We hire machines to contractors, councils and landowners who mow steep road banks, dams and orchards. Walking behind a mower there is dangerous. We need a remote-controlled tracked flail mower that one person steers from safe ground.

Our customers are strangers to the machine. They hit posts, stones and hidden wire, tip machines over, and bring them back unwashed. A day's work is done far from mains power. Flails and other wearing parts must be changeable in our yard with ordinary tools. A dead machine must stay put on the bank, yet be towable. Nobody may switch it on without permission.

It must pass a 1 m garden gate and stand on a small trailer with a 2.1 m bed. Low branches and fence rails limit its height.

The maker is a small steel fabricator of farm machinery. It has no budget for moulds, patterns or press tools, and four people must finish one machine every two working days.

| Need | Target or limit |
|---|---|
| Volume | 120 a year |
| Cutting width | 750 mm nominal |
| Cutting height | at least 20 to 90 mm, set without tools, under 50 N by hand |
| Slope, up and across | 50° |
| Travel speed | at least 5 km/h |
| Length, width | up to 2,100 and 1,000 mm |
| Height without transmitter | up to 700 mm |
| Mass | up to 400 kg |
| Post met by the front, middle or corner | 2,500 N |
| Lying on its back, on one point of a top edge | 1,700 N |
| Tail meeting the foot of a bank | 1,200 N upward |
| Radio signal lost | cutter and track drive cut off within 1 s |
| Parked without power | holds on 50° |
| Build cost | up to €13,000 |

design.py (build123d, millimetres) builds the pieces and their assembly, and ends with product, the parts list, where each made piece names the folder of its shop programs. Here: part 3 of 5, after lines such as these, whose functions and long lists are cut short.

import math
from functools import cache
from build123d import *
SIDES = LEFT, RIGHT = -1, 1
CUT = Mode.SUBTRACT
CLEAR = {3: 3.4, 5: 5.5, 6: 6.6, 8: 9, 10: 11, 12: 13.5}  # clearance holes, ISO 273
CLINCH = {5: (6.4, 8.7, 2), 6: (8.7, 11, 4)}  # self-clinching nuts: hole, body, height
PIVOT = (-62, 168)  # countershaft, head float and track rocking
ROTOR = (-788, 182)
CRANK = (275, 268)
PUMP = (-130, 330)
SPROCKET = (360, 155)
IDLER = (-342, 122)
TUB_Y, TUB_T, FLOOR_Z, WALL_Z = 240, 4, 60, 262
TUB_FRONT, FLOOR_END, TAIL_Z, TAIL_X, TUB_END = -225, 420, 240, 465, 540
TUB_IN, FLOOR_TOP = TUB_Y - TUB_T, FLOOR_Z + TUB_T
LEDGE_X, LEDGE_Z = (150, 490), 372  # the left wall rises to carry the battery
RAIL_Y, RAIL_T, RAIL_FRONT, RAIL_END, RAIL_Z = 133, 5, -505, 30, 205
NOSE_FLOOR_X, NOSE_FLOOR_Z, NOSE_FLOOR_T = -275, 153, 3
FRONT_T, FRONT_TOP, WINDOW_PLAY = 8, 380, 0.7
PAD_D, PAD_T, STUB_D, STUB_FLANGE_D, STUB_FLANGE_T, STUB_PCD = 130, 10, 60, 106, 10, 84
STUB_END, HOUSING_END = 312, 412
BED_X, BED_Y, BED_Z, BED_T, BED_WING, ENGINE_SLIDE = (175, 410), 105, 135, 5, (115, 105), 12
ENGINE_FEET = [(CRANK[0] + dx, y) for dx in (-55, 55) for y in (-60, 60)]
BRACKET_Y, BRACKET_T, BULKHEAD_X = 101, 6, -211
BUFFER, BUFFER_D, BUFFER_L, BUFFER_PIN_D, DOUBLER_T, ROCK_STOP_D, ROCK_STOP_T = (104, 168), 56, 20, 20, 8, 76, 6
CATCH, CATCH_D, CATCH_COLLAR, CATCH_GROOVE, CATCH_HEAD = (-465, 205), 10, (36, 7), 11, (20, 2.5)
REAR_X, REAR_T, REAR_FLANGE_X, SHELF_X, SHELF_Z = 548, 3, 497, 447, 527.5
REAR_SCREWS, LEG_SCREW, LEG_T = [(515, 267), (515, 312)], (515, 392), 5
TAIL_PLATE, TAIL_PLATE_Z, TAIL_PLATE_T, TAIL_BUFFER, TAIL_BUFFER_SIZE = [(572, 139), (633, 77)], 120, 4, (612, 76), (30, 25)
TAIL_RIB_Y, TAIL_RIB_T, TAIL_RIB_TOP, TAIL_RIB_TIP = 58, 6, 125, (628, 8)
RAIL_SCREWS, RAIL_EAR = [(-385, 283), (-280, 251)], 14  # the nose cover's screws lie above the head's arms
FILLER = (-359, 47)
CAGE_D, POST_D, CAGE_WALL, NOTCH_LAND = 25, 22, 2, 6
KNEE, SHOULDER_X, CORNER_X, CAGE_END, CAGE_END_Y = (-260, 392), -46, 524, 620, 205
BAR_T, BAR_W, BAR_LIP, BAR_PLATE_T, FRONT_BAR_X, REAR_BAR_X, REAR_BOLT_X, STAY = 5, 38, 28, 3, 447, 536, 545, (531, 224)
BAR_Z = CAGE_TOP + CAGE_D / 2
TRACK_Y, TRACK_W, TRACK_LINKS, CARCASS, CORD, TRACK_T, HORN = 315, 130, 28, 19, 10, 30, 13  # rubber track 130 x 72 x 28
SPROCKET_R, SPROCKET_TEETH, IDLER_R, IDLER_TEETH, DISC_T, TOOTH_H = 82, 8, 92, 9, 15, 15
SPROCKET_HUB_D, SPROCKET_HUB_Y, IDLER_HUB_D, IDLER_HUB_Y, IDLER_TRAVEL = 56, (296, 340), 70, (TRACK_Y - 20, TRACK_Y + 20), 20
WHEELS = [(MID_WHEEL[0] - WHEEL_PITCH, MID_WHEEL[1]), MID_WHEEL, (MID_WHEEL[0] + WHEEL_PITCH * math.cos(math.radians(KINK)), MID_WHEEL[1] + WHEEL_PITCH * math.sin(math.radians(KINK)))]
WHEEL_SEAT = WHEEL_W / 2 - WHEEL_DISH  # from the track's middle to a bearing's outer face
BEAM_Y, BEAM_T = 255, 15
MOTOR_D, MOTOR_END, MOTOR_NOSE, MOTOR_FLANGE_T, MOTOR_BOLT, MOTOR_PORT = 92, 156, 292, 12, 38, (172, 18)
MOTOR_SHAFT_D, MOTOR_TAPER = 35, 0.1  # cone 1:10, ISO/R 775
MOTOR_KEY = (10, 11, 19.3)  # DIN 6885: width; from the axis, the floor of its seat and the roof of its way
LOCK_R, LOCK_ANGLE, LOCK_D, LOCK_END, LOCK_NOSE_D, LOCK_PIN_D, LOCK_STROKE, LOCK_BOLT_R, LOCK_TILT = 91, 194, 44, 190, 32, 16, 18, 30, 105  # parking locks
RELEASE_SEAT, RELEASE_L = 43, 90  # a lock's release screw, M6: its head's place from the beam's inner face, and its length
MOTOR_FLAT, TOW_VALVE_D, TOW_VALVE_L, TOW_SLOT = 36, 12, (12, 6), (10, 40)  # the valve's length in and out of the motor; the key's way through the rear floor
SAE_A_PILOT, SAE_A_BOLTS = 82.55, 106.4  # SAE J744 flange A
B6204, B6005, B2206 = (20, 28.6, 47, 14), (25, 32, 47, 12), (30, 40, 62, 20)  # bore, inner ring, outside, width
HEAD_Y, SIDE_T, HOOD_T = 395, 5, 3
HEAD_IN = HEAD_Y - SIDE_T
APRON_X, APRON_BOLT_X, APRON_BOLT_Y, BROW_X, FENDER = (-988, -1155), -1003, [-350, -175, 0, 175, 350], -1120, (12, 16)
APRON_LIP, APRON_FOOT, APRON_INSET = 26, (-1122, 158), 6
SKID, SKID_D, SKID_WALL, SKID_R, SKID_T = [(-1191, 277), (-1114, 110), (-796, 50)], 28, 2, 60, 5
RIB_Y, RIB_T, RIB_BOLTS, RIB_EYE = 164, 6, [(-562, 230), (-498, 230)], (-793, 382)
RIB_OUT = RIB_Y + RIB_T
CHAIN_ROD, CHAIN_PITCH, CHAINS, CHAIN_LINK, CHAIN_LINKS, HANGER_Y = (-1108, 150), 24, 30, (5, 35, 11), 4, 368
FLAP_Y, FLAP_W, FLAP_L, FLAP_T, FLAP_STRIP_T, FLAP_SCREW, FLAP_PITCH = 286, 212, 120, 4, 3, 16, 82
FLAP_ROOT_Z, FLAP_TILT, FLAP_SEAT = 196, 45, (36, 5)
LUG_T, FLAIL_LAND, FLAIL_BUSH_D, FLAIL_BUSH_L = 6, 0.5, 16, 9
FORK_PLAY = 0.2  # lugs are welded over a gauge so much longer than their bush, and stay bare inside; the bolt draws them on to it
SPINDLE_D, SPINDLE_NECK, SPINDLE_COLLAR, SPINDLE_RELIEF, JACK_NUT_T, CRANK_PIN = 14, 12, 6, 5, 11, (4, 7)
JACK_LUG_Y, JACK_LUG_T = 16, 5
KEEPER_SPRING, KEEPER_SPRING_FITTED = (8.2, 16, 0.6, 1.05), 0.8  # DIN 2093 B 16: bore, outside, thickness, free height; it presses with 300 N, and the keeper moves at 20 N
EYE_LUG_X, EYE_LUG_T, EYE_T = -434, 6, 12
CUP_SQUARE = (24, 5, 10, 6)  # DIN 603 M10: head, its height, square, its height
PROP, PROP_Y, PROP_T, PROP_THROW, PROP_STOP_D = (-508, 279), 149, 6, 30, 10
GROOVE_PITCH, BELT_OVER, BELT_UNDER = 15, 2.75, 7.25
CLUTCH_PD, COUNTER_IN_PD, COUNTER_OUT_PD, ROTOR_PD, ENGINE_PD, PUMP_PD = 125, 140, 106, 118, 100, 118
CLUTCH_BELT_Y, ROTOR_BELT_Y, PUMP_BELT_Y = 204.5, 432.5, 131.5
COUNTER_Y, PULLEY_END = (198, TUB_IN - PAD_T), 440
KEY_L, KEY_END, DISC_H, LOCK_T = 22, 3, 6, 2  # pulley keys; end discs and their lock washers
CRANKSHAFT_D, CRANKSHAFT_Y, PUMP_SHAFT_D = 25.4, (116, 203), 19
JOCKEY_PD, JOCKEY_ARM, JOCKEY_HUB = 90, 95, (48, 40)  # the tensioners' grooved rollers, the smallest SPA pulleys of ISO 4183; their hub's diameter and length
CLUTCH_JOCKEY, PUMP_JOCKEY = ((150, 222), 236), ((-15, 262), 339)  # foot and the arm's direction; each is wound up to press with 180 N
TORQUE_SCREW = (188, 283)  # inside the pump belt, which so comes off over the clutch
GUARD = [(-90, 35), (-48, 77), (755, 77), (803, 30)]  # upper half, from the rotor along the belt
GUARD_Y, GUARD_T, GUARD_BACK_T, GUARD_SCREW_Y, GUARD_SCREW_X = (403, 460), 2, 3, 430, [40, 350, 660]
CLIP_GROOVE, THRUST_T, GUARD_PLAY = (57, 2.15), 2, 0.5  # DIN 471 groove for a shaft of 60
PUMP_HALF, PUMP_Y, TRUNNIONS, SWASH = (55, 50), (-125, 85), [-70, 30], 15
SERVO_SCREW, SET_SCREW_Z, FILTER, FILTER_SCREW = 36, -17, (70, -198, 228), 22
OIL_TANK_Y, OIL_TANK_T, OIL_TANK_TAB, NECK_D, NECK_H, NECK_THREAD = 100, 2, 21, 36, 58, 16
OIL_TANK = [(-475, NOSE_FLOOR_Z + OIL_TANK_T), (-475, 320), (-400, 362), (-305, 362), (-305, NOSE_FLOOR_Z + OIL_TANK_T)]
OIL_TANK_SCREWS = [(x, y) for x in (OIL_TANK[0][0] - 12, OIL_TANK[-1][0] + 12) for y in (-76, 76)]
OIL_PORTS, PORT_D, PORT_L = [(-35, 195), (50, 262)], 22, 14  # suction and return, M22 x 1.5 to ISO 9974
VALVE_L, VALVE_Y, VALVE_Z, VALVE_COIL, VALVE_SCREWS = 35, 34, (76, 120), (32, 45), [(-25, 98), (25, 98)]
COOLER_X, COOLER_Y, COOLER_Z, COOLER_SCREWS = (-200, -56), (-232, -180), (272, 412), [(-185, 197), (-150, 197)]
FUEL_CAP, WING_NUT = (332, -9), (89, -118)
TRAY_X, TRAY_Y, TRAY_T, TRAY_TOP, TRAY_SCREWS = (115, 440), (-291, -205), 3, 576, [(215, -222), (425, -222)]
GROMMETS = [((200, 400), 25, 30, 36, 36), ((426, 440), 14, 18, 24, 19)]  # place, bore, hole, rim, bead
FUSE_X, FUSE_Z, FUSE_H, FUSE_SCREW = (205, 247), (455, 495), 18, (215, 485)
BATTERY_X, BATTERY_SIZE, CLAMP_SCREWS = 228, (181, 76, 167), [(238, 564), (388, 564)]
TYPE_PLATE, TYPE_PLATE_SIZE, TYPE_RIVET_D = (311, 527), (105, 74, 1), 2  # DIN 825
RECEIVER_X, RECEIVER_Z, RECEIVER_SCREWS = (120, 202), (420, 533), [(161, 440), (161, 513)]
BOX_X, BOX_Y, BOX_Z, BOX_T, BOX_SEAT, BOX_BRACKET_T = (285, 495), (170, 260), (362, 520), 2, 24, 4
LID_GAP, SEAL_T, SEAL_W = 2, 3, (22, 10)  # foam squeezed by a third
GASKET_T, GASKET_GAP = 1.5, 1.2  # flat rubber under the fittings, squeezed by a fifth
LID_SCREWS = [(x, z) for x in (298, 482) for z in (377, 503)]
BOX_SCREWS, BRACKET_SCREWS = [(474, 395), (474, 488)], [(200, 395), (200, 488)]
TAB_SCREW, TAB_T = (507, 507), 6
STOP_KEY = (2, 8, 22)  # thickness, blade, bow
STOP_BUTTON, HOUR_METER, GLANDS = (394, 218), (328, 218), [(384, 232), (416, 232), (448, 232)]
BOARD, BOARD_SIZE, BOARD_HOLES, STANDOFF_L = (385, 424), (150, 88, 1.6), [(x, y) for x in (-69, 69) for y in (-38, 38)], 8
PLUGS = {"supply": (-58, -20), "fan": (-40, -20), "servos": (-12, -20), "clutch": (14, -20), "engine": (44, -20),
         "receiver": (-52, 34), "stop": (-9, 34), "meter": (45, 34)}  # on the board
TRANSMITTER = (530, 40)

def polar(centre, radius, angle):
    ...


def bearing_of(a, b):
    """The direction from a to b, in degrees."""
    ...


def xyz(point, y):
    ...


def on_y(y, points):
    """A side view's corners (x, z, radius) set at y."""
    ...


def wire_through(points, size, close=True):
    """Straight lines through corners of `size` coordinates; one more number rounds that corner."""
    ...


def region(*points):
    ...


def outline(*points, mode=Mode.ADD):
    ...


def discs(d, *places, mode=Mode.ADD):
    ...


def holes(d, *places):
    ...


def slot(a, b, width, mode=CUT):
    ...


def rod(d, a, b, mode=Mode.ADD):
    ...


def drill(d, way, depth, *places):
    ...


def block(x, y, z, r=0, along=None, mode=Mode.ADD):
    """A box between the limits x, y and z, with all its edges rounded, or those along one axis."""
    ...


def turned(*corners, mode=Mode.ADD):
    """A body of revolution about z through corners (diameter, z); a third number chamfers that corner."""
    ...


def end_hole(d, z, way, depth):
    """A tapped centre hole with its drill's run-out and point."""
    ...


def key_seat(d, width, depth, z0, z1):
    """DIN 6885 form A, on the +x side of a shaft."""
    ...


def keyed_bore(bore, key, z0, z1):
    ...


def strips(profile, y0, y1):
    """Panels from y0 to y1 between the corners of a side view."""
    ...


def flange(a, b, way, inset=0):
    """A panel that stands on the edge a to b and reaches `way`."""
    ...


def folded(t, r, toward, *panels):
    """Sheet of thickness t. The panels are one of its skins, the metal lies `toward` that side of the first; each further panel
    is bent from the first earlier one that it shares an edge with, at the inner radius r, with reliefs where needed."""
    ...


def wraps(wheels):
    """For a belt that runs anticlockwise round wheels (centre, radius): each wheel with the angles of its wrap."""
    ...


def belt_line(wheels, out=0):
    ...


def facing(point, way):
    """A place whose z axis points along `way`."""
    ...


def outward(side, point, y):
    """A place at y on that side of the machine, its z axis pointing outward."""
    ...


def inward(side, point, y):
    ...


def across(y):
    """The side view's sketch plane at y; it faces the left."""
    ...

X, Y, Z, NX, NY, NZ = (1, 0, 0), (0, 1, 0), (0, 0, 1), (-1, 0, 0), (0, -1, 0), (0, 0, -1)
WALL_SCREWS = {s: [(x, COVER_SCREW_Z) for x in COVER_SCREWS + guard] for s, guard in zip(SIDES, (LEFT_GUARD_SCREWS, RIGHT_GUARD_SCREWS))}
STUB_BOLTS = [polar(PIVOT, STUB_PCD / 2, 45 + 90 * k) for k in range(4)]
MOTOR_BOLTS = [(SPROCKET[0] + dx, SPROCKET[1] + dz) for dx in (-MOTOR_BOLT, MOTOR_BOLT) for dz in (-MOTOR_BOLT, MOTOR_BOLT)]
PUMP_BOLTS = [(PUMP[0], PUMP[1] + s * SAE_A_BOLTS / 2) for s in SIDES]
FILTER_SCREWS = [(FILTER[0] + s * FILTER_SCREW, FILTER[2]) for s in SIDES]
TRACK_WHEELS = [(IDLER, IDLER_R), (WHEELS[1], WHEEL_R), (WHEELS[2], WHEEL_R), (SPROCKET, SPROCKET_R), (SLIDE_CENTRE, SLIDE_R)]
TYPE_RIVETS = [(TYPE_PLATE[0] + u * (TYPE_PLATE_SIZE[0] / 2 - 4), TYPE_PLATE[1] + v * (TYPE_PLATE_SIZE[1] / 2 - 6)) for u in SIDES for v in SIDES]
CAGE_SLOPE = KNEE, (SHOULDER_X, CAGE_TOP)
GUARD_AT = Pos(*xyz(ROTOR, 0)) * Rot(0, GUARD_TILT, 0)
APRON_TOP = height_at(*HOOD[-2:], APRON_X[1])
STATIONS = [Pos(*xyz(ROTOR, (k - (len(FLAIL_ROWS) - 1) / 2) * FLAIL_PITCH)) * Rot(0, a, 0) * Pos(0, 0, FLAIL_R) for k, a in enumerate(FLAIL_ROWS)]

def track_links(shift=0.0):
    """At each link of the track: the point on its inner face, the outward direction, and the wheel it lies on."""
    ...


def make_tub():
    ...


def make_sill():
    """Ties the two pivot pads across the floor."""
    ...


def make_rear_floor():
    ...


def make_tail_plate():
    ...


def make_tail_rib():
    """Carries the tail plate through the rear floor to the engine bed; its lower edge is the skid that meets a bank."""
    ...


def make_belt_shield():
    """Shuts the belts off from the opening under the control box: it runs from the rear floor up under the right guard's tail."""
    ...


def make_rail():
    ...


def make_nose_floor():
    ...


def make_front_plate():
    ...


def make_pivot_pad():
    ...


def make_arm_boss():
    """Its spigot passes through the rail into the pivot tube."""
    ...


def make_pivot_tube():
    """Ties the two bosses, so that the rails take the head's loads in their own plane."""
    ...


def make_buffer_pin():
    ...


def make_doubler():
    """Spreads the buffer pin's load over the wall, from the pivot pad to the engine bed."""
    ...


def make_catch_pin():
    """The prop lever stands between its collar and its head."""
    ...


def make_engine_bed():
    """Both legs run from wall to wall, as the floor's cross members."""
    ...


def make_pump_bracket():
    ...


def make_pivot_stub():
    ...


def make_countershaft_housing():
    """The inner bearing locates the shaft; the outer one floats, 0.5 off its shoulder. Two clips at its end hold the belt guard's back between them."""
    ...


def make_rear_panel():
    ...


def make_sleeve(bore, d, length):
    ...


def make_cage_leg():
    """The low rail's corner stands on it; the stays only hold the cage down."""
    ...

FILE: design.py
# ---- Oil tank

def make_tank_base():
    with BuildPart() as base:
        with BuildSketch(Plane.XY.offset(NOSE_FLOOR_Z)):
            with Locations(((OIL_TANK[0][0] + OIL_TANK[-1][0]) / 2, 0)):
                RectangleRounded(OIL_TANK[-1][0] - OIL_TANK[0][0] + 2 * OIL_TANK_TAB, 2 * OIL_TANK_Y + 10, 5)
            holes(CLEAR[6], *OIL_TANK_SCREWS)
        extrude(amount=OIL_TANK_T)
    return base.part


def make_tank_side():
    with BuildPart() as side:
        with BuildSketch(Plane.XZ):
            outline(OIL_TANK[0], *((*p, 4) for p in OIL_TANK[1:-1]), OIL_TANK[-1])
        extrude(amount=OIL_TANK_T / 2, both=True)
    return side.part


def make_tank_wrap():
    half = OIL_TANK_Y - OIL_TANK_T
    with BuildPart() as wrap:
        folded(OIL_TANK_T, 2, X, *strips(OIL_TANK, -half, half))
        drill(NECK_D - 6, NZ, OIL_TANK_T, (*FILLER, OIL_TANK[2][1]))
        drill(PORT_D + 1, NX, OIL_TANK_T, *((OIL_TANK[-1][0], *p) for p in OIL_PORTS))
    return wrap.part

def make_filler_neck():
    return make_sleeve(NECK_D - 6, NECK_D, NECK_H)


def make_tank_port():
    with BuildPart() as port:
        turned((PORT_D, 0), (35, 0, 0.5), (35, PORT_L, 0.5), (PORT_D, PORT_L))
    return port.part


# ---- Battery tray and control box

def make_battery_tray():
    (x0, x1), (y0, y1), z = TRAY_X, TRAY_Y, LEDGE_Z
    back = [(x0, z), (x1, z), (x1, 500, 10), (418, 530, 10), (418, TRAY_TOP, 5), (204, TRAY_TOP, 5), (204, RECEIVER_Z[1], 3), (x0, RECEIVER_Z[1], 8)]
    with BuildPart() as tray:
        folded(TRAY_T, 3, Z, *strips([(x0, z), (x1, z)], y0, y1), on_y(y1, back), flange((x0, y0, z), (x1, y0, z), (0, 0, 36)))
        drill(CLEAR[6], Z, TRAY_T, *((*p, z) for p in TRAY_SCREWS))
        drill(CLINCH[6][0], NY, TRAY_T, *on_y(y1, CLAMP_SCREWS))
        drill(CLEAR[5], NY, TRAY_T, *on_y(y1, [*RECEIVER_SCREWS, FUSE_SCREW]))
        drill(TYPE_RIVET_D, NY, TRAY_T, *on_y(y1, TYPE_RIVETS))
        for place, _, hole, *_ in GROMMETS:
            drill(hole, NY, TRAY_T, xyz(place, y1))
    return tray.part


def make_battery_clamp():
    y, z, (x0, x1) = TRAY_Y[1] - TRAY_T, LEDGE_Z + TRAY_T + BATTERY_SIZE[2], (BATTERY_X - 0.2, BATTERY_X + BATTERY_SIZE[0] + 0.2)
    edge = y - BATTERY_SIZE[1] - 0.5
    top = [(x0, y, z), (x0, y - 46, z), (x0 + 30, y - 46, z), (x0 + 30, edge, z), (x1 - 30, edge, z), (x1 - 30, y - 46, z), (x1, y - 46, z), (x1, y, z)]
    with BuildPart() as clamp:
        folded(2, 2, Z, top, flange(top[0], top[7], (0, 0, TRAY_TOP - z), 3), flange(top[3], top[4], (0, 0, -30)),
               *(flange((x, y - 16, z), (x, y - 46, z), (0, 0, -18)) for x in (x0, x1)))
        drill(CLEAR[6], NY, 2, *on_y(y, CLAMP_SCREWS))
    return clamp.part


def make_control_box():
    """Back, sides and the lid's two seats; top and floor are welded on."""
    (x0, x1), (y0, y1), (z0, z1) = BOX_X, BOX_Y, (BOX_Z[0] + BOX_T, BOX_Z[1] - BOX_T)
    back = on_y(y0, [(x0, z0), (x1, z0), (x1, z1), (x0, z1)])
    sides = [flange((x, y0, z0), (x, y0, z1), (0, y1 - y0, 0)) for x in BOX_X]
    with BuildPart() as box:
        folded(BOX_T, 2, Y, back, *sides, *(flange(*side[2:], (-s * BOX_SEAT, 0, 0)) for s, side in zip(SIDES, sides)))
        drill(CLINCH[5][0], NY, BOX_T, *on_y(y1, LID_SCREWS))
        drill(CLINCH[6][0], Y, BOX_T, *on_y(y0, BOX_SCREWS))
        drill(4.2, Y, BOX_T, *((BOARD[0] + u, y0, BOARD[1] + v) for u, v in BOARD_HOLES))
    return box.part


def make_box_end(*openings):
    with BuildPart() as end:
        with BuildSketch():
            with Locations((sum(BOX_X) / 2, sum(BOX_Y) / 2)):
                RectangleRounded(BOX_X[1] - BOX_X[0], BOX_Y[1] - BOX_Y[0], 2 + BOX_T)
            for d, *places in openings:
                holes(d, *places)
        extrude(amount=BOX_T)
    return end.part


def make_box_top():
    return make_box_end((22.3, STOP_BUTTON), (52.3, HOUR_METER))  # IEC 60947-5-1, 22 mm


def make_box_floor():
    return make_box_end((20.3, *GLANDS))


def make_box_lid():
    with BuildPart() as lid:
        with BuildSketch(Plane.XZ):
            outline(*((x, z, 4) for x, z in ((BOX_X[0], BOX_Z[0]), (BOX_X[1], BOX_Z[0]), (BOX_X[1], BOX_Z[1]), (BOX_X[0], BOX_Z[1]))))
            holes(CLEAR[5], *LID_SCREWS)
        extrude(amount=BOX_T / 2, both=True)
    return lid.part


def make_box_bracket():
    x, y, (z0, z1) = REAR_X - REAR_T, BOX_Y[0] - BOX_BRACKET_T, (378, 505)
    with BuildPart() as bracket:
        folded(BOX_BRACKET_T, 4, Y, on_y(y, [(x, z0), (x, z1), (460, z1, 6), (460, z0, 6)]), flange((x, y, z0), (x, y, z1), (0, 50, 0)))
        drill(CLEAR[6], Y, BOX_BRACKET_T, *on_y(y, BOX_SCREWS))
        drill(CLINCH[6][0], NX, BOX_BRACKET_T, *((x, *p) for p in BRACKET_SCREWS))
    return bracket.part


def make_box_tab():
    """Ties the box's outer corner to the rear panel."""
    x, z = TAB_SCREW
    with BuildPart() as tab:
        with BuildSketch(Plane.XZ):
            outline((BOX_X[1], z - 20), (x + 10, z - 10, 6), (x + 10, z + 10, 6), (BOX_X[1], z + 10))
            holes(6, TAB_SCREW)
        extrude(amount=TAB_T / 2, both=True)
    return tab.part


def make_control_board():
    with BuildPart() as board:
        with BuildSketch():
            Rectangle(*BOARD_SIZE[:2])
            holes(3.2, *BOARD_HOLES)
            holes(3, *((PLUGS["supply"][0] + s * 8, PLUGS["supply"][1] - 3.3) for s in SIDES))  # pegs of the Mega-Fit header
        extrude(amount=BOARD_SIZE[2])
    return board.part


# ---- Bought units

def make_track():
    cleat = [(-13, -12), (-27, -38), (-27, -TRACK_W / 2), (-3, -TRACK_W / 2), (-3, -42), (13, -12)]
    with BuildPart() as lug:
        with BuildSketch(Plane.XY.offset(CARCASS - 6)):
            outline(*cleat, *((-u, -v) for u, v in cleat))
        extrude(amount=TRACK_T - CARCASS + 6, taper=10)
    with BuildPart() as horn:
        with BuildSketch(Plane.XZ):
            outline((-14, 3), (14, 3), (6, -HORN), (-6, -HORN))
        extrude(amount=4.5, both=True)
    links, windows = ([facing(xyz(p, 0), Z) * Rot(0, 90 - a, 0) for p, a, _ in track_links(shift)] for shift in (0.5, 0))
    inner, outer, tread = (Face(belt_line(TRACK_WHEELS, out)) for out in (0, CARCASS, TRACK_T))
    with BuildPart() as track:
        extrude(outer.cut(inner).faces()[0], TRACK_W / 2, both=True)
        add([at * lug.part for at in links])
        extrude(tread, TRACK_W, both=True, mode=Mode.INTERSECT)
        add([at * Pos(0, s * 17.5, 0) * horn.part for at in links for s in SIDES])
        with Locations(*windows):
            Box(40, 22, 2 * TRACK_T, mode=CUT)
    return track.part


def make_wheel_motor():
    """From the beam's inner face outward; the ports face forward and the tow valve back, and the nose holds the bearings."""
    back, nose = MOTOR_END - BEAM_Y, MOTOR_NOSE - BEAM_Y
    with BuildPart() as motor:
        turned((0, back), (MOTOR_D, back, 4), (MOTOR_D, 0), (SAE_A_PILOT, 0), (SAE_A_PILOT, 22, 1), (78, 22), (78, nose, 3), (40.2, nose), (40.2, -20), (0, -20))
        block((-52, 52), (-52, 52), (-MOTOR_FLANGE_T, 0), 14, Axis.Z)
        rod(40.2, (0, 0, -20), (0, 0, 1), CUT)
        for s in SIDES:
            block((s * MOTOR_FLAT, s * MOTOR_D), (-40, 40), (back, MOTOR_PORT[0] + 16 - BEAM_Y), mode=CUT)
        drill(TOW_VALVE_D, NX, TOW_VALVE_L[0] + 2, (MOTOR_FLAT, 0, MOTOR_PORT[0] - BEAM_Y))
        drill(10, NZ, MOTOR_FLANGE_T, *((x - SPROCKET[0], z - SPROCKET[1], 0) for x, z in MOTOR_BOLTS))
        drill(18.6, X, 6, *((-MOTOR_FLAT, s * MOTOR_PORT[1], MOTOR_PORT[0] - BEAM_Y) for s in SIDES))  # G1/2
    return motor.part


def make_tow_valve():
    """Two turns out, it joins the motor's two ports, and the track runs free."""
    inside, outside = TOW_VALVE_L
    with BuildPart() as valve:
        turned((0, -inside), (TOW_VALVE_D, -inside, 1), (TOW_VALVE_D, 0), (17, 0), (17, outside, 1), (0, outside))
        hexagon(6, 1, outside, CUT)
    return valve.part


def make_wheel_motor_shaft():
    def cone(z):
        return MOTOR_SHAFT_D - MOTOR_TAPER * (z + BEAM_Y - SPROCKET_HUB_Y[0]), z

    root, end, (width, floor, _) = MOTOR_NOSE + 1 - BEAM_Y, SPROCKET_HUB_Y[1] - 2 - BEAM_Y, MOTOR_KEY
    with BuildPart() as shaft:
        turned((0, -19.9), (40, -19.9), (40, root), cone(root), cone(end), (0, end))
        end_hole(12, end, -1, 24)
        key_seat(MOTOR_SHAFT_D, width, MOTOR_SHAFT_D / 2 - floor, end - 38, end - 2)
    return shaft.part


def make_lock_cylinder():
    """From the beam's inner face outward; its nose guides the pin up to the sprocket."""
    back, nose = LOCK_END - BEAM_Y, TRACK_Y - DISC_T / 2 - 3.5 - BEAM_Y
    with BuildPart() as cylinder:
        turned((0, back), (LOCK_D, back, 2), (LOCK_D, 0), (LOCK_NOSE_D, 0), (LOCK_NOSE_D, nose, 1), (0, nose))
        with BuildSketch():
            SlotOverall(2 * LOCK_BOLT_R + 20, 22)
            holes(8, *((s * LOCK_BOLT_R, 0) for s in SIDES))
        extrude(amount=-MOTOR_FLANGE_T)
        turned((0, -20 - LOCK_STROKE), (36.1, -20 - LOCK_STROKE), (36.1, -10), (LOCK_PIN_D + 0.1, -10), (LOCK_PIN_D + 0.1, nose), (0, nose), mode=CUT)
        drill(6, Z, -back - 20 - LOCK_STROKE, (0, 0, back))
    return cylinder.part


def make_lock_pin():
    """Piston and pin, as the spring holds them between the sprocket's teeth. The release screw lies sunk in it, and a key reaches it from outside:
    screwed in by the stroke, it draws the pin without oil or current. Parked, it bears on nothing, and a locking patch on its thread keeps it from turning."""
    tip, floor = TRACK_Y + DISC_T / 2 - BEAM_Y, RELEASE_SEAT - 0.5
    with BuildPart() as pin:
        turned((6.2, -20), (36, -20), (36, -10), (LOCK_PIN_D, -10), (LOCK_PIN_D, tip, 1), (10, tip), (10, floor), (6.2, floor))
    return pin.part


def make_lock_valve():
    """Its block lies on the engine bed's front leg; the coil points forward."""
    face, z = BED_X[0] - VALVE_L, sum(VALVE_Z) / 2
    with BuildPart() as valve:
        block((face, BED_X[0]), (-VALVE_Y, VALVE_Y), VALVE_Z, 2, Axis.X)
        rod(VALVE_COIL[0], (face, 0, z), (face - VALVE_COIL[1], 0, z))
        drill(CLEAR[6], X, VALVE_L, *((face, *p) for p in VALVE_SCREWS))
    return valve.part


def make_engine_block():
    """Crankcase with foot, finned cylinder leaning forward, valve cover and starter."""
    x, z = CRANK
    barrel = Pos(x, 10, z) * Rot(0, -68, 0)
    with BuildPart() as engine:
        block((x - 85, x + 85), (-90, 90), (BED_Z, BED_Z + 24), 10, Axis.Z)
        block((x - 105, x + 110), (-100, 104), (BED_Z + 18, 385), 50, Axis.Y)
        rod(90, (x, 100, z), (x, 112, z))
        rod(20, xyz(TORQUE_SCREW, 100), xyz(TORQUE_SCREW, 143))
        with Locations(barrel * Pos(0, 0, 165)):
            Cylinder(48, 170)
        with Locations(*(barrel * Pos(0, 0, h) for h in range(112, 232, 13))):
            Box(116, 130, 4)
        with Locations(barrel * Pos(0, 0, 252)):
            Box(84, 104, 36)
        block((0, 200), (-60, 80), (405, 440), mode=CUT)
        rod(64, (135, -100, 200), (135, 5, 200))
        block((135, 175), (-100, -85), (175, 230))
        block((40, 180), (-30, 70), (385, 405))  # exhaust flange
        block((45, 125), (-165, -50), (350, 425), 8)  # carburettor
        block((235, 385), (-80, 90), (370, 400))  # tank seat
        rod(35.2, (x, 40, z), (x, 112, z), CUT)
        drill(10, Z, 22, *((*p, BED_Z) for p in ENGINE_FEET))
        drill(8, NY, 20, xyz(TORQUE_SCREW, 143))
    return engine.part


def make_fan_cover():
    with BuildPart() as cover:
        with BuildSketch(across(-100)):
            discs(256, CRANK)
            outline((CRANK[0], CRANK[1] - 60), (CRANK[0], CRANK[1] + 128), (130, 396, 10), (130, 260, 10))
        extrude(amount=50)
        fillet(cover.edges().group_by(Axis.Y)[0], 8)
        with BuildSketch(across(-150)):
            with Locations(CRANK), PolarLocations(65, 18):
                SlotOverall(60, 9)
        extrude(amount=-5, mode=CUT)
    return cover.part


def make_fuel_tank():
    with BuildPart() as tank:
        block((224, 438), (-128, 148), (400, 536), 34)
        block((220, 442), (-132, 152), (463, 467), 38, Axis.Z)
        rod(62, (*FUEL_CAP, 530), (*FUEL_CAP, 541))
    return tank.part


def make_fuel_cap():
    with BuildPart() as cap:
        with BuildSketch():
            Circle(45)
            with PolarLocations(54, 8):
                Circle(14, mode=CUT)
        extrude(amount=18)
        chamfer(cap.edges().group_by(Axis.Z)[-1], 3)
    return cap.part


def make_air_cleaner():
    with BuildPart() as cleaner:
        block((2, 197), (-196, -58), (425, 528), 24)
        block((0, 199), (-198, -56), (446, 452), 26, Axis.Z)
        rod(16, (*WING_NUT, 526), (*WING_NUT, 536))
        for s in SIDES:
            rod(16, (WING_NUT[0] + s * 15, WING_NUT[1], 526), (WING_NUT[0] + s * 15, WING_NUT[1], 542))
    return cleaner.part


def make_silencer():
    (x0, x1), (y0, y1), (z0, z1) = (0, 197), (-50, 178), (405, 542)
    with BuildPart() as silencer:
        block((x0, x1), (y0, y1), (z0, z1), 28)
        with BuildSketch(across(y1)):
            for x in range(58, 150, 16):
                slot((x, 478), (x, 510), 5, Mode.ADD)
            for x in (55, 112):
                for z in (448, 460):
                    slot((x, z), (x + 38, z), 5, Mode.ADD)
        extrude(amount=4, mode=CUT)
        for y in range(y0 + 32, y0 + 150, 13):
            block((x0, x0 + 24), (y, y + 5), (z1 - 24, z1), mode=CUT)
        rod(12, (161, 65, z1 - 2), (161, 65, z1 + 4))
        block((150, 176), (y1 - 28, y1), (z0 - 8, z0 + 30), 6, Axis.Y)  # the shield's foot and its screw
        rod(12, (163, y1, z0 + 4), (163, y1 + 4, z0 + 4))
    return silencer.part


def make_crankshaft():
    seat, end = CRANKSHAFT_Y
    with BuildPart() as shaft:
        turned((0, 40.1), (35, 40.1), (35, seat), (CRANKSHAFT_D - 0.02, seat), (CRANKSHAFT_D - 0.02, end, 1), (0, end))
        end_hole(10, end, -1, 24)
        key_seat(CRANKSHAFT_D, 6.35, 3.6, seat + 4, seat + 84)
    return shaft.part


def grooves(datum, count, middle):
    """SPA grooves, cut into a rim."""
    for k in range(count):
        z, top, floor = middle + (k - (count - 1) / 2) * GROOVE_PITCH, datum + 2 * BELT_OVER + 0.2, datum - 22
        turned((top, z - 6.45), (top, z + 6.45), (floor, z + 1.9), (floor, z - 1.9), mode=CUT)


def make_pulley(datum, count, bore, key, hub):
    """Its belt plane is z = 0; hub: from, to."""
    d, half, boss = datum + 2 * BELT_OVER, 10 + (count - 1) * GROOVE_PITCH / 2, bore + 7
    with BuildPart() as pulley:
        turned((bore + 26, -half), (d, -half, 1), (d, half, 1), (bore + 26, half))
        grooves(datum, count, 0)
        rod(bore + 28, (0, 0, max(hub[0], -half)), (0, 0, min(hub[1], half)))
        rod(boss + 1, (0, 0, hub[0] + 1), (0, 0, hub[1] - 1))
        rod(boss, (0, 0, hub[0]), (0, 0, hub[1]))
        keyed_bore(bore, key, *hub)
    return pulley.part


def make_clutch_field():
    reach, angle = math.dist(CRANK, TORQUE_SCREW), -bearing_of(CRANK, TORQUE_SCREW)
    with BuildPart() as field:
        turned((40.2, 143), (132, 143, 2), (132, 162), (40.2, 162))
        with BuildSketch(Plane.XY.offset(143)):
            slot(polar((0, 0), 50, angle), polar((0, 0), reach, angle), 24, Mode.ADD)
            holes(CLEAR[8], polar((0, 0), reach, angle))
        extrude(amount=4)
    return field.part


def make_clutch_rotor():
    with BuildPart() as rotor:
        turned((0, 141.5), (40, 141.5), (40, 162.1), (136, 162.1), (136, 174), (40, 174), (40, CRANKSHAFT_Y[1] + 1), (0, CRANKSHAFT_Y[1] + 1))
        keyed_bore(CRANKSHAFT_D, (6.35, 3), 141.5, CRANKSHAFT_Y[1] + 1)
    return rotor.part


def make_clutch_pulley():
    d = CLUTCH_PD + 2 * BELT_OVER
    with BuildPart() as pulley:
        turned((40.2, 174.1), (136, 174.1), (136, 182), (90, 182), (90, 187), (d, 187, 1), (d, 222, 1), (60, 222), (60, CRANKSHAFT_Y[1]), (40.2, CRANKSHAFT_Y[1]))  # the end screw lies sunk in it
        grooves(CLUTCH_PD, 2, CLUTCH_BELT_Y)
    return pulley.part


def make_belt(wheels, ribs):
    """Wedge belt about y = 0; two ribs share one back."""
    section = []
    for k in range(ribs):
        y = (k - (ribs - 1) / 2) * GROOVE_PITCH
        section += [(BELT_OVER + 0.1, y - 6.44), (-BELT_UNDER, y - 3.12), (-BELT_UNDER, y + 3.12), (BELT_OVER + 0.1, y + 6.44)]
    if ribs > 1:
        section += [(BELT_OVER + 2, section[-1][1]), (BELT_OVER + 2, section[0][1])]
    centre, radius, start, _ = wraps(wheels)[0]
    with BuildPart() as belt:
        sweep(Face(Wire.make_polygon([xyz(polar(centre, radius + out, start), y) for out, y in section])), belt_line(wheels))
    return belt.part


def make_tensioner(plane):
    """Rubber-sprung element from its wall; the arm points along x, and its pin comes back toward the wall.
    Two collars hold the roller in the belt's plane, z = plane."""
    half = JOCKEY_HUB[1] / 2 + 0.1
    with BuildPart() as element:
        rod(58, (0, 0, 0), (0, 0, 8))
        block((-18, 18), (-18, 18), (8, 56), 5, Axis.Z)
        with BuildSketch(Plane.XY.offset(56)):
            slot((0, 0), (JOCKEY_ARM, 0), 32, Mode.ADD)
        extrude(amount=6)
        rod(17, (JOCKEY_ARM, 0, 10), (JOCKEY_ARM, 0, 56))
        rod(24, (JOCKEY_ARM, 0, 7), (JOCKEY_ARM, 0, plane - half))
        rod(24, (JOCKEY_ARM, 0, plane + half), (JOCKEY_ARM, 0, 56))
        drill(10, Z, 22, (0, 0, 0))
    return element.part


def make_tensioner_roller(count):
    """Idler pulley inside the belt's loop, with an SPA groove for each rib; its belt plane is z = 0. Its two bearings 6203-2RS aren't drawn"""
    d, half, (hub, length) = JOCKEY_PD + 2 * BELT_OVER, 10 + (count - 1) * GROOVE_PITCH / 2, JOCKEY_HUB
    with BuildPart() as roller:
        turned((17.1, -length / 2), (hub, -length / 2), (hub, -half), (d, -half, 1), (d, half, 1), (hub, half), (hub, length / 2), (17.1, length / 2))
        grooves(JOCKEY_PD, count, 0)
    return roller.part


def make_pump():
    (x, z), (dx, dz), face = PUMP, PUMP_HALF, BRACKET_Y - BRACKET_T
    with BuildPart() as pump:
        for y in TRUNNIONS:
            block((x - dx, x + dx), (y - 44, y + 44), (z - dz, z + dz), 10)
        block((x - dx + 8, x + dx - 8), PUMP_Y, (z - dz + 6, z + dz - 6), 20, Axis.Y)
        with BuildSketch(across(face)):
            discs(96, PUMP)
            slot(*PUMP_BOLTS, 26, Mode.ADD)
            holes(10, *PUMP_BOLTS)
        extrude(amount=14)
        rod(SAE_A_PILOT, (x, face, z), (x, BRACKET_Y, z))
        drill(25.2, NY, 40, (x, BRACKET_Y, z))
        drill(16.2, X, 20, *((x - dx, y, z) for y in TRUNNIONS))
    return pump.part


def make_pump_shaft():
    seat, end = 118 - BRACKET_Y, 140.5 - BRACKET_Y
    with BuildPart() as shaft:
        turned((0, -39.9), (25, -39.9), (25, seat), (PUMP_SHAFT_D - 0.02, seat), (PUMP_SHAFT_D - 0.02, end, 1), (0, end))
        end_hole(8, end, -1, 18)
        key_seat(PUMP_SHAFT_D, 6, 3.5, end - 20, end - 2)
    return shaft.part


def make_trunnion():
    """From the pump's front face outward."""
    with BuildPart() as trunnion:
        rod(16, (0, 0, -19.9), (0, 0, 2))
        block((-5.5, 5.5), (-5.5, 5.5), (2, 16))
    return trunnion.part


def make_servo():
    """From the bulkhead forward."""
    with BuildPart() as servo:
        block((-36, 36), (-26, 26), (0, 70), 6, Axis.Z)
        block((-14, 14), (-SERVO_SCREW - 8, SERVO_SCREW + 8), (0, 5), 6, Axis.Z)
        drill(CLEAR[6], Z, 5, *((0, s * SERVO_SCREW, 0) for s in SIDES))
        drill(20.2, Z, 20, (0, 0, 0))
    return servo.part


def make_servo_output():
    gap = PUMP[0] - PUMP_HALF[0] - BULKHEAD_X
    with BuildPart() as output:
        rod(20, (0, 0, 3 - gap), (0, 0, 19.9))
        block((-5.53, 5.53), (-5.53, 5.53), (-gap, 17 - gap), mode=CUT)
        drill(5, Y, 5, (0, -10, SET_SCREW_Z))
    return output.part


def make_oil_filter():
    """The head is screwed to the tub's left wall; the can unscrews downward."""
    x, y, z = FILTER
    with BuildPart() as unit:
        block((x - 32, x + 32), (-TUB_IN, y + 30), (z - 15, z + 15), 4, Axis.Y)
        rod(68, (x, y, z - 90), (x, y, z - 15))
        drill(8, Y, 18, *on_y(-TUB_IN, FILTER_SCREWS))
    return unit.part


def make_oil_cooler():
    """Core, fan ring and foot; the fan draws through the round grille."""
    (x0, x1), (y0, y1), (z0, z1) = COOLER_X, COOLER_Y, COOLER_Z
    middle = (x0 + x1) / 2, (z0 + z1) / 2
    with BuildPart() as cooler:
        block(COOLER_X, COOLER_Y, COOLER_Z, 8, Axis.Y)
        block((x0 + 4, x0 + 60), (-TUB_IN, y0 + 4), (COOLER_SCREWS[0][1] - 10, z0 + 6))
        with BuildSketch(across(y0)):
            with Locations(middle), PolarLocations(42, 7):
                SlotOverall(44, 22, rotation=25)
        extrude(amount=-20, mode=CUT)
        with BuildSketch(across(y1)):
            with Locations(middle), GridLocations(8, 1, 12, 1):
                Rectangle(3, 80)
        extrude(amount=4, mode=CUT)
        drill(6, Y, 8, *on_y(-TUB_IN, COOLER_SCREWS))
    return cooler.part


def make_filler_cap():
    with BuildPart() as cap:
        turned((0, 0), (NECK_D, 0), (NECK_D, -12), (46, -12), (46, 14, 3), (0, 14))
        block((-21, 21), (-4, 4), (14, 20), 2)
    return cap.part


def make_battery():
    length, width, height = BATTERY_SIZE
    with BuildPart() as battery:
        block((0, length), (-width, 0), (0, height), 4)
        for x in (0, length - 24):
            block((x, x + 24), (-width, 26 - width), (height - 24, height), mode=CUT)
            block((x + 6, x + 18), (10 - width, 14 - width), (height - 24, height - 10))
    return battery.part


def make_terminal_boot():
    """Covers the plus post and its cable lugs."""
    _, width, height = BATTERY_SIZE
    with BuildPart() as boot:
        block((0, 23), (2 - width, 22 - width), (height - 24, height - 3), 3)
        block((6.1, 17.9), (10.1 - width, 13.9 - width), (height - 24, height - 10), mode=CUT)
        rod(12, (0, 12 - width, height - 14), (7, 12 - width, height - 14), CUT)
    return boot.part


def make_type_plate():
    with BuildPart() as plate:
        with BuildSketch(across(TRAY_Y[1])):
            with Locations(TYPE_PLATE):
                RectangleRounded(*TYPE_PLATE_SIZE[:2], 3)
            holes(TYPE_RIVET_D + 0.2, *TYPE_RIVETS)
        extrude(amount=-TYPE_PLATE_SIZE[2])
    return plate.part


def make_type_rivet():
    with BuildPart() as rivet:
        turned((0, -4), (TYPE_RIVET_D + 0.04, -4, 0.3), (TYPE_RIVET_D + 0.04, 0), (3.6, 0), (3.6, 1.3, 0.9), (0, 1.3))
    return rivet.part


def make_tail_buffer():
    d, height = TAIL_BUFFER_SIZE
    with BuildPart() as buffer:
        turned((0, 0), (d, 0), (d - 8, height, 4), (0, height))
        drill(8, Z, 10, (0, 0, 0))
    return buffer.part


def make_receiver():
    y = TRAY_Y[1] - TRAY_T
    with BuildPart() as receiver:
        block(RECEIVER_X, (y - 58, y), RECEIVER_Z, 6, Axis.Y)
        block((RECEIVER_X[1] - 22, RECEIVER_X[1] - 19), (y - 58, y - 56), RECEIVER_Z, mode=CUT)
        for z in (RECEIVER_Z[0] + 14, RECEIVER_Z[1] - 28):
            block((RECEIVER_X[1] - 30, RECEIVER_X[1] - 10), (y - 62, y - 55), (z, z + 14), 2)
        rod(16, (150, y - 30, RECEIVER_Z[0] - 10), (150, y - 30, RECEIVER_Z[0]))  # M12 socket
        drill(5, NY, 10, *on_y(y, RECEIVER_SCREWS))
    return receiver.part


def make_stop_switch():
    with BuildPart() as switch:
        turned((0, -44), (22, -44), (22, 0), (52, 0), (52, 1.5), (28, 1.5), (28, 12), (20, 12), (20, 4), (0, 4))
    return switch.part


def make_stop_knob():
    with BuildPart() as knob:
        turned((0, 4), (20, 4), (20, 15), (33, 15), (33, 35, 4), (0, 35))
        block((-STOP_KEY[1] / 2, STOP_KEY[1] / 2), (-STOP_KEY[0] / 2, STOP_KEY[0] / 2), (17, 35), mode=CUT)
    return knob.part


def make_stop_key():
    """It frees the pressed button; drawn out, it leaves the machine switched off."""
    t, blade, bow = STOP_KEY
    with BuildPart() as key:
        with BuildSketch(Plane.XZ):
            outline((-blade / 2, 17), (blade / 2, 17), (blade / 2, 40), (-blade / 2, 40))
            discs(bow, (0, 36 + bow / 2))
            holes(5, (0, 30 + bow))
        extrude(amount=t / 2, both=True)
    return key.part


def make_fender():
    (depth, height), face, half = FENDER, APRON_X[1] - HOOD_T, HEAD_IN - 1 - APRON_INSET
    with BuildPart() as fender:
        with BuildSketch(Plane.XZ):
            outline((face, APRON_TOP - 5), (face - depth, APRON_TOP - 5, 5), (face - depth, APRON_TOP - 5 - height, 5), (face, APRON_TOP - 5 - height))
        extrude(amount=half, both=True)
    return fender.part


def make_hour_meter():
    with BuildPart() as meter:
        turned((0, -32), (52, -32), (52, 0), (58, 0), (58, 6, 2), (46, 6), (46, 4), (0, 4))
    return meter.part


def make_gland():
    with BuildPart() as gland:
        turned((13, -9), (20, -9), (20, 0), (22, 0), (22, 24, 4), (13, 24))
        with BuildSketch():
            RegularPolygon(12, 6, major_radius=False, rotation=30)
            Circle(6.5, mode=CUT)
        extrude(amount=6)
    return gland.part


def make_lid_seal():
    (x0, x1), (z0, z1) = BOX_X, BOX_Z
    with BuildPart() as seal:
        with BuildSketch(Plane.XZ):
            with Locations(((x0 + x1) / 2, (z0 + z1) / 2)):
                RectangleRounded(x1 - x0, z1 - z0, 4)
                Rectangle(x1 - x0 - 2 * SEAL_W[0], z1 - z0 - 2 * SEAL_W[1], mode=Mode.SUBTRACT)
            holes(9, *LID_SCREWS)
        extrude(amount=SEAL_T)
    return seal.part


def make_grommet(bore, hole, rim, bead, t=TRAY_T):
    with BuildPart() as grommet:
        turned((bore, -2), (rim, -2, 0.8), (rim, 0), (hole, 0), (hole, t), (bead, t), (bead, t + 2, 0.8), (bore, t + 2))
    return grommet.part


def make_fuse_holder():
    y = TRAY_Y[1]
    with BuildPart() as holder:
        block(FUSE_X, (y, y + FUSE_H), FUSE_Z, 4, Axis.Y)
        drill(5, Y, 10, xyz(FUSE_SCREW, y))
    return holder.part


def make_panel_nut(d, across_flats):
    with BuildPart() as nut:
        with BuildSketch():
            RegularPolygon(across_flats / 2, 6, major_radius=False, rotation=30)
            Circle(d / 2, mode=CUT)
        extrude(amount=5)
    return nut.part


def make_transmitter():
    """Case, guard rim with its windows, and two joysticks in bellows."""
    with BuildPart() as case:
        with BuildSketch():
            RectangleRounded(96, 216, 18)
        with BuildSketch(Plane.XY.offset(97)):
            RectangleRounded(124, 252, 22)
        loft()
        block((-47, 47), (-110, 110), (52, 100), 14, Axis.Z, CUT)
        for x in (-22, 22):
            block((x - 15, x + 15), (-130, 130), (62, 84), 4, Axis.Y, CUT)
        for y in (-65, 0, 65):
            block((-70, 70), (y - 24, y + 24), (62, 84), 4, Axis.X, CUT)
        for y in (-68, 68):
            for k, d in enumerate((52, 42, 32, 14)):
                rod(d, (-16, y, 52 + 7 * k), (-16, y, 59 + 7 * k))
            rod(22, (-16, y, 80), (-16, y, 98))
        for y in (-75, -40, 45, 80):
            rod(7, (28, y, 52), (28, y, 72))
    return case.part


def make_transmitter_knob():
    with BuildPart() as knob:
        turned((0, 0), (22, 0), (22, 22), (30, 22), (30, 44, 4), (0, 44))
    return knob.part


def make_carry_belt():
    """The transmitter's waist belt, hanging behind the cage."""
    reach = CAGE_END + CAGE_D / 2 + 4 - TRANSMITTER[0]
    with BuildPart() as belt:
        with BuildSketch(across(115)):
            outline((61.2, 90), (63.5, 91), (reach + 3, 10, 12), (reach + 3, -340), (reach, -340), (reach, 9, 9))
        extrude(amount=230)
        with BuildSketch(Plane.YZ):
            outline((-115, 100), (-115, 0), (-85, -340, 30), (85, -340, 30), (115, 0), (115, 100))
            outline((-62, 100), (-62, 0), (-40, -295, 10), (40, -295, 10), (62, 0), (62, 100), mode=CUT)
        extrude(amount=reach + 10, mode=Mode.INTERSECT)
    return belt.part


def make_grip():
    with BuildPart() as grip:
        block((-15, 15), (-8, 8), (0, 100), 6)
        block((-9.8, 9.8), (0.2 - PROP_T / 2, PROP_T / 2 - 0.2), (0, 95), mode=CUT)
    return grip.part


def make_chain(links, twist=90):
    """Long links to DIN 763, hanging from a rod of 8 at the origin."""
    wire, length, width = CHAIN_LINK
    r, half = (width + wire) / 2, (length + wire) / 2
    with BuildPart() as link:
        with BuildSketch():
            discs(wire, (r, 0))
        sweep(path=wire_through([(r, 0, 0), (r, 0, half, r), (-r, 0, half, r), (-r, 0, -half, r), (r, 0, -half, r)], 3))
    with BuildPart() as chain:
        add([Pos(0, 0, 4 - length / 2 - k * (length + 0.3)) * Rot(0, 0, twist * k) * link.part for k in range(links)])
    return chain.part


def make_eye_bolt():
    """DIN 444 M10 x 100: the eye about z, the shank along x."""
    with BuildPart() as bolt:
        rod(20, (0, 0, 0), (0, 0, EYE_T))
        rod(10, (0, 0, EYE_T / 2), (100, 0, EYE_T / 2))
        drill(10.2, Z, EYE_T, (0, 0, 0))
    return bolt.part


def make_eye_screw():
    """Cup square bolt DIN 603 M10 x 40: it needs no key behind the prop lever."""
    d, head, square, neck = CUP_SQUARE
    with BuildPart() as screw:
        turned((0, -40), (10, -40, 0.6), (10, 0), (d, 0), (d, 0.15 * head), (0.8 * d, 0.55 * head), (0.4 * d, head), (0, head))
        block((-square / 2, square / 2), (-square / 2, square / 2), (-neck, 0))
    return screw.part


def make_weld_nut():
    with BuildPart() as nut:
        block((-11, 11), (-11, 11), (-JACK_NUT_T, 0), 1, Axis.Z)
        drill(SPINDLE_D, NZ, JACK_NUT_T, (0, 0, 0))
    return nut.part


def make_nipple():
    with BuildPart() as nipple:
        turned((0, -5), (6, -5), (6, 0), (9, 0), (9, 3), (4.5, 4), (4.5, 6), (6.5, 7.5), (4.5, 10), (0, 10))
    return nipple.part


def make_flush_nipple():
    with BuildPart() as nipple:
        turned((0, -5), (6.09, -5, 0.5), (6.09, 0), (8, 0), (8, 1.5, 0.5), (5, 1.5), (0, 0))
    return nipple.part


def make_ring(bore, d, width, flange=None):
    """A washer, bearing ring, buffer or bush from z = 0; a flange (diameter, thickness) lies at that end."""
    with BuildPart() as ring:
        rod(d, (0, 0, 0), (0, 0, width))
        if flange:
            rod(flange[0], (0, 0, 0), (0, 0, flange[1]))
        drill(bore, Z, width, (0, 0, 0))
    return ring.part


def make_disc_spring():
    bore, d, t, free = KEEPER_SPRING
    with BuildPart() as spring:
        turned((d, 0), (d, t), (bore, free), (bore, free - t))
    return spring.part


def make_aligning_ring(inner):
    """Bearing 2206: the inner ring with its two rows of balls, or the outer ring, in whose spherical race they run."""
    bore, shoulder, d, width = B2206
    gap = 0 if inner else 0.3
    with BuildPart() as ring:
        rod(shoulder if inner else d, (0, 0, 0), (0, 0, width))
        with Locations((0, 0, width / 2)):
            Sphere(math.hypot(shoulder, width) / 2 + gap, mode=Mode.ADD if inner else CUT)
        rod(d, (0, 0, 0), (0, 0, width), Mode.INTERSECT)
        if inner:
            drill(bore, Z, width, (0, 0, 0))
    return ring.part


def make_clinch_nut(d):
    shank, body, height = CLINCH[d]
    with BuildPart() as nut:
        turned((d, -0.9), (shank, -0.9), (shank, 0), (body, 0), (body, height), (d, height))
    return nut.part


def make_threaded_rod(length):
    with BuildPart() as threaded:
        turned((0, -length), (8, -length, 0.6), (8, 0, 0.6), (0, 0))
    return threaded.part

def make_circlip():
    with BuildPart() as clip:
        add(make_ring(CLIP_GROOVE[0], 68, 2))
        block((0, 40), (-4, 4), (0, 2), mode=CUT)
    return clip.part


def make_tube_plug():
    with BuildPart() as plug:
        turned((0, -12), (SKID_D - 2 * SKID_WALL + 0.08, -12, 1), (SKID_D - 2 * SKID_WALL + 0.08, 0), (SKID_D, 0), (SKID_D, 3, 1.5), (0, 3))
    return plug.part


def make_key(width, height, length):
    """Along z, its underside at x = 0."""
    with BuildPart() as key:
        with BuildSketch(Plane.YZ):
            SlotOverall(length, width, rotation=90)
        extrude(amount=height)
    return key.part


# ---- Standard fasteners

HEXAGON = {6: (10, 4, 5.2, 7), 8: (13, 5.3, 6.8, 9.2), 10: (16, 6.4, 8.4, 11.4), 12: (18, 7.5, 10.8, 14.4)}  # flats, head, nut, locknut
BUTTON = {3: (5.6, 2.4, 2), 5: (9.5, 2.75, 3), 6: (10.5, 3.3, 4), 8: (14, 4.4, 5), 10: (17.5, 5.5, 6)}  # head, height, key


def hexagon(flats, z, height, mode=Mode.ADD):
    add(Solid.extrude(region(*(polar((0, 0), flats / math.sqrt(3), 60 * k) for k in range(6))).moved(Pos(0, 0, z)), Vector(0, 0, height)), mode=mode)


@cache
def make_screw(standard, d, length):
    with BuildPart() as screw:
        turned((0, -length), (d, -length, 0.6), (d, 0), (0, 0))
        if standard == "ISO4017":
            hexagon(HEXAGON[d][0], 0, HEXAGON[d][1])
        elif standard == "ISO4026":
            hexagon(d / 2, -0.4 * d, d, CUT)
        elif standard == "ISO4762":
            turned((0, 0), (1.6 * d, 0), (1.6 * d, d, 0.6), (0, d))
            hexagon(0.8 * d, d / 2, d, CUT)
        elif standard == "ISO10642":
            turned((0, 0), (2.24 * d, 0), (d, -0.62 * d), (0, -0.62 * d))
            hexagon(BUTTON[d][2], -0.4 * d, d, CUT)
        else:
            head, height, key = BUTTON[d]
            turned((0, 0), (head, 0), (head, 0.15 * height), (0.85 * head, 0.55 * height), (0.5 * head, height), (0, height))
            hexagon(key, 0.3 * height, height, CUT)
    return screw.part


@cache
def make_nut(standard, d):
    flats, _, height, locking = HEXAGON[d]
    with BuildPart() as nut:
        hexagon(flats, 0, height)
        if standard == "ISO7040":
            turned((0, height), (0.94 * flats, height), (0.8 * flats, locking), (0, locking))
        drill(d, Z, locking, (0, 0, 0))
    return nut.part


# Every screw in a tapped hole or clinch nut goes in with medium threadlocker, which also seals the control box's threads.
FASTENERS = {
    "Stub screw": ("ISO10642", 8, 25), "Arm screw": ("ISO4017", 8, 25), "Engine screw": ("ISO4017", 10, 20), "Torque screw": ("ISO4017", 8, 20),
    "Shaft screw": ("ISO4017", 10, 25), "Pulley screw": ("ISO10642", 10, 30), "Hub screw": ("ISO4017", 12, 25), "Pump pulley screw": ("ISO4017", 8, 20), "Pump screw": ("ISO4017", 10, 20),
    "Tensioner screw": ("ISO4017", 10, 20), "Servo screw": ("ISO4762", 6, 12), "Filter screw": ("ISO4017", 8, 20), "Cooler screw": ("ISO7380", 6, 12),
    "Tank screw": ("ISO4762", 6, 10), "Motor screw": ("ISO4017", 10, 25), "Idler screw": ("ISO4017", 10, 20), "Clamp screw": ("ISO4017", 12, 25),
    "Tension screw": ("ISO4017", 10, 90), "Tension nut": ("ISO4032", 10), "Guide screw": ("ISO10642", 8, 25), "Slide screw": ("ISO4017", 10, 30), "Lock screw": ("ISO4017", 8, 25), "Valve screw": ("ISO4762", 6, 40),
    "Left bearing screw": ("ISO7380", 10, 16), "Right bearing screw": ("ISO7380", 10, 25), "Back screw": ("ISO7380", 8, 10), "Flail bolt": ("ISO4017", 10, 35), "Flail nut": ("ISO7040", 10),
    "Skid screw": ("ISO7380", 8, 20), "Skid nut": ("ISO7040", 8), "Apron screw": ("ISO7380", 8, 16), "Apron nut": ("ISO7040", 8), "Rod nut": ("ISO7040", 8), "Hanger nut": ("ISO4032", 8),
    "Flap screw": ("ISO7380", 6, 12), "Roller screw": ("ISO7380", 10, 20), "Swing screw": ("ISO7380", 8, 25), "Swing nut": ("ISO7040", 8),
    "Jack screw": ("ISO4017", 8, 60), "Ram screw": ("ISO4017", 8, 55), "Jack nut": ("ISO7040", 8), "Spindle screw": ("ISO4762", 6, 12),
    "Rib screw": ("ISO7380", 10, 30), "Rib nut": ("ISO7040", 10), "Eye nut": ("ISO4032", 10),
    "Spring plate screw": ("ISO4017", 8, 14), "Spring screw": ("ISO4017", 8, 60),
    "Prop screw": ("ISO7380", 8, 22), "Ear screw": ("ISO4762", 6, 40), "Anchor screw": ("ISO4762", 6, 25), "Jam nut": ("ISO4032", 6),
    "Guard screw": ("ISO7380", 5, 8), "Cover screw": ("ISO7380", 6, 12), "Rear screw": ("ISO7380", 6, 16), "Tray screw": ("ISO7380", 6, 12), "Battery screw": ("ISO4017", 6, 10), "Fuse screw": ("ISO7380", 5, 10),
    "Receiver screw": ("ISO7380", 5, 10), "Box screw": ("ISO4017", 6, 12), "Bracket screw": ("ISO7380", 6, 12), "Lid screw": ("ISO7380", 5, 10), "Board screw": ("ISO7045", 3, 6),
    "Foot screw": ("ISO4017", 8, 20), "Knee screw": ("ISO4017", 12, 30), "Bar screw": ("ISO7380", 6, 45), "Bar nut": ("ISO7040", 6), "Stay screw": ("ISO7380", 8, 20), "Set screw": ("ISO4026", 5, 5),
    "Leg screw": ("ISO7380", 6, 12), "Tab screw": ("ISO7380", 6, 10), "Tail buffer screw": ("ISO7380", 8, 12),
}


def fastener(name):
    return make_screw(*FASTENERS[name]) if len(FASTENERS[name]) == 3 else make_nut(*FASTENERS[name])


if __name__ == "__main__":
    def pair(y, x=0, z=0):
        return [Pos(x, s * y, z) for s in SIDES]

    def turned_pair(x, y, z):
        return [Pos(x, s * y, z) * Rot(0, 0, 90 - 90 * s) for s in SIDES]

    def outwards(y, *points):
        return [outward(s, p, y) for s in SIDES for p in points]

    def inwards(y, *points):
        return [inward(s, p, y) for s in SIDES for p in points]

    def placed(places, piece):
        return [place * piece for place in places]

    def inner_ring(size):
        return make_ring(size[0], size[1], size[3])

    def outer_ring(size):
        return make_ring(size[1] + 0.6, size[2], size[3])

    def between(a, b, length):
        return Plane(origin=(a + b) / 2 - (b - a).normalized() * (length / 2), z_dir=b - a).location

    here = Location()
    wheel_bearings = [outward(s, p, y) for s in SIDES for p in WHEELS for y in (TRACK_Y - WHEEL_SEAT, TRACK_Y + WHEEL_SEAT - B6204[3])]
    idler_bearings = [outward(s, IDLER, y) for s in SIDES for y in (IDLER_HUB_Y[0], IDLER_HUB_Y[1] - B6204[3])]
    counter_bearings = [outward(RIGHT, PIVOT, y) for y in (COUNTER_Y[1], HOUSING_END - B6005[3])]
    crank_at, counter_at, rotor_at, pump_at = (outward(RIGHT, p, 0) for p in (CRANK, PIVOT, ROTOR, PUMP))
    tensioners = [inward(RIGHT, CLUTCH_JOCKEY[0], TUB_IN) * Rot(0, 0, CLUTCH_JOCKEY[1]), outward(RIGHT, PUMP_JOCKEY[0], BRACKET_Y) * Rot(0, 0, -PUMP_JOCKEY[1])]
    servos = [facing((BULKHEAD_X, y, PUMP[1]), NX) for y in TRUNNIONS]
    heads_in = [-1 if at.position.Y > 0 else 1 for at in STATIONS]  # every flail bolt is drawn toward the middle, away from the side plates
    lug_face, eye_y, eye_z = (FLAIL_BUSH_L + FORK_PLAY) / 2 + LUG_T, RIB_OUT + EYE_T / 2, RIB_BOLTS[1][1]
    slope = Vector(xyz(polar((0, 0), 1, bearing_of(*CAGE_SLOPE)), 0))
    keeper_half, transmitter_at = JACK_LUG_Y + JACK_LUG_T + 2, Pos(*TRANSMITTER, BAR_Z + BAR_T)
    pump_hub_end, battery_at = PUMP_BELT_Y + 10, Pos(BATTERY_X, TRAY_Y[1] - TRAY_T, LEDGE_Z + TRAY_T)
    shaft_ends = [outward(RIGHT, CRANK, CRANKSHAFT_Y[1] + 1), inward(RIGHT, PIVOT, COUNTER_Y[0])]
    hub_ends, rotor_end = outwards(SPROCKET_HUB_Y[1], SPROCKET), outward(RIGHT, ROTOR, PULLEY_END)
    flap_top = FLAP_SEAT[1] + FLAP_T
    key_y = [COUNTER_Y[0] + 1 + KEY_END + KEY_L / 2, PULLEY_END - 1 - KEY_END - KEY_L / 2]
    wall_nuts = [inward(s, p, TUB_IN) for s in SIDES for p in WALL_SCREWS[s] + REAR_SCREWS] + [facing((*p, LEDGE_Z - TUB_T), NZ) for p in TRAY_SCREWS]
    guard_screws = [GUARD_AT * facing((x, GUARD_SCREW_Y, k * GUARD[1][1]), (0, 0, k)) for k in (1, -1) for x in GUARD_SCREW_X]
    stop_at, meter_at = (Pos(*p, BOX_Z[1] + GASKET_GAP) for p in (STOP_BUTTON, HOUR_METER))
    glands, gasket = [facing((*p, BOX_Z[0] - GASKET_GAP), NZ) for p in GLANDS], Pos(0, 0, -GASKET_T)

    assembly = Compound(children=[
        here * make_tub(),  # Tub-1
        here * make_rear_floor(),  # Rear floor-1
        *placed(pair(TAIL_RIB_Y), make_tail_rib()),  # Tail rib
        here * make_tail_plate(),  # Tail plate-1
        here * make_belt_shield(),  # Belt shield-1
        *placed(pair(TAIL_BUFFER[1], TAIL_BUFFER[0], TAIL_PLATE_Z), make_tail_buffer()),  # Tail buffer
        *placed([facing((TAIL_BUFFER[0], s * TAIL_BUFFER[1], TAIL_PLATE_Z - TAIL_PLATE_T), NZ) for s in SIDES], fastener("Tail buffer screw")),  # Tail buffer screw
        *placed(pair(RAIL_Y - RAIL_T / 2), make_rail()),  # Rail
        here * make_nose_floor(),  # Nose floor-1
        *placed(turned_pair(TUB_FRONT + FRONT_T / 2, 0, 0), make_front_plate()),  # Front plate
        *placed(pair(TUB_IN - PAD_T / 2), make_pivot_pad()),  # Pivot pad
        Pos(PIVOT[0], 0, FLOOR_TOP) * make_sill(),  # Sill-1
        *placed(wall_nuts, make_clinch_nut(6)),  # Tub nut
        *placed(inwards(RAIL_Y - RAIL_T, *RAIL_SCREWS), make_clinch_nut(6)),  # Rail nut
        *placed([facing((*p, NOSE_FLOOR_Z - NOSE_FLOOR_T), NZ) for p in OIL_TANK_SCREWS], make_clinch_nut(6)),  # Floor nut
        *placed(outwards(RAIL_Y, PIVOT), make_arm_boss()),  # Arm boss
        outward(RIGHT, PIVOT, 0) * make_pivot_tube(),  # Pivot tube-1
        *placed(outwards(TUB_IN, BUFFER), make_buffer_pin()),  # Buffer pin
        *placed(pair(TUB_Y + DOUBLER_T / 2), make_doubler()),  # Doubler
        outward(LEFT, CATCH, RAIL_Y) * make_catch_pin(),  # Catch pin-1
        here * make_engine_bed(),  # Engine bed-1
        here * make_pump_bracket(),  # Pump bracket-1
        outward(LEFT, PIVOT, TUB_Y) * make_pivot_stub(),  # Pivot stub-1
        outward(RIGHT, PIVOT, TUB_Y) * make_countershaft_housing(),  # Countershaft housing-1
        *placed(outwards(TUB_Y + STUB_FLANGE_T, *STUB_BOLTS), fastener("Stub screw")),  # Stub screw
        here * make_rear_panel(),  # Rear panel-1
        *placed(inwards(TUB_Y, LEG_SCREW), make_clinch_nut(6)),  # Panel nut
        *placed(pair(TUB_Y + REAR_T + LEG_T / 2), make_cage_leg()),  # Cage leg
        *placed(outwards(TUB_Y + REAR_T + LEG_T, *REAR_SCREWS), fastener("Rear screw")),  # Rear screw
        *placed(outwards(TUB_Y + REAR_T + LEG_T, LEG_SCREW), fastener("Leg screw")),  # Leg screw

        here * make_engine_block(),  # Engine block-1
        here * make_fan_cover(),  # Fan cover-1
        here * make_fuel_tank(),  # Fuel tank-1
        Pos(*FUEL_CAP, 541) * make_fuel_cap(),  # Fuel cap-1
        here * make_air_cleaner(),  # Air cleaner-1
        here * make_silencer(),  # Silencer-1
        crank_at * make_crankshaft(),  # Crankshaft-1
        *placed([facing((*p, BED_Z - BED_T), NZ) for p in ENGINE_FEET], fastener("Engine screw")),  # Engine screw
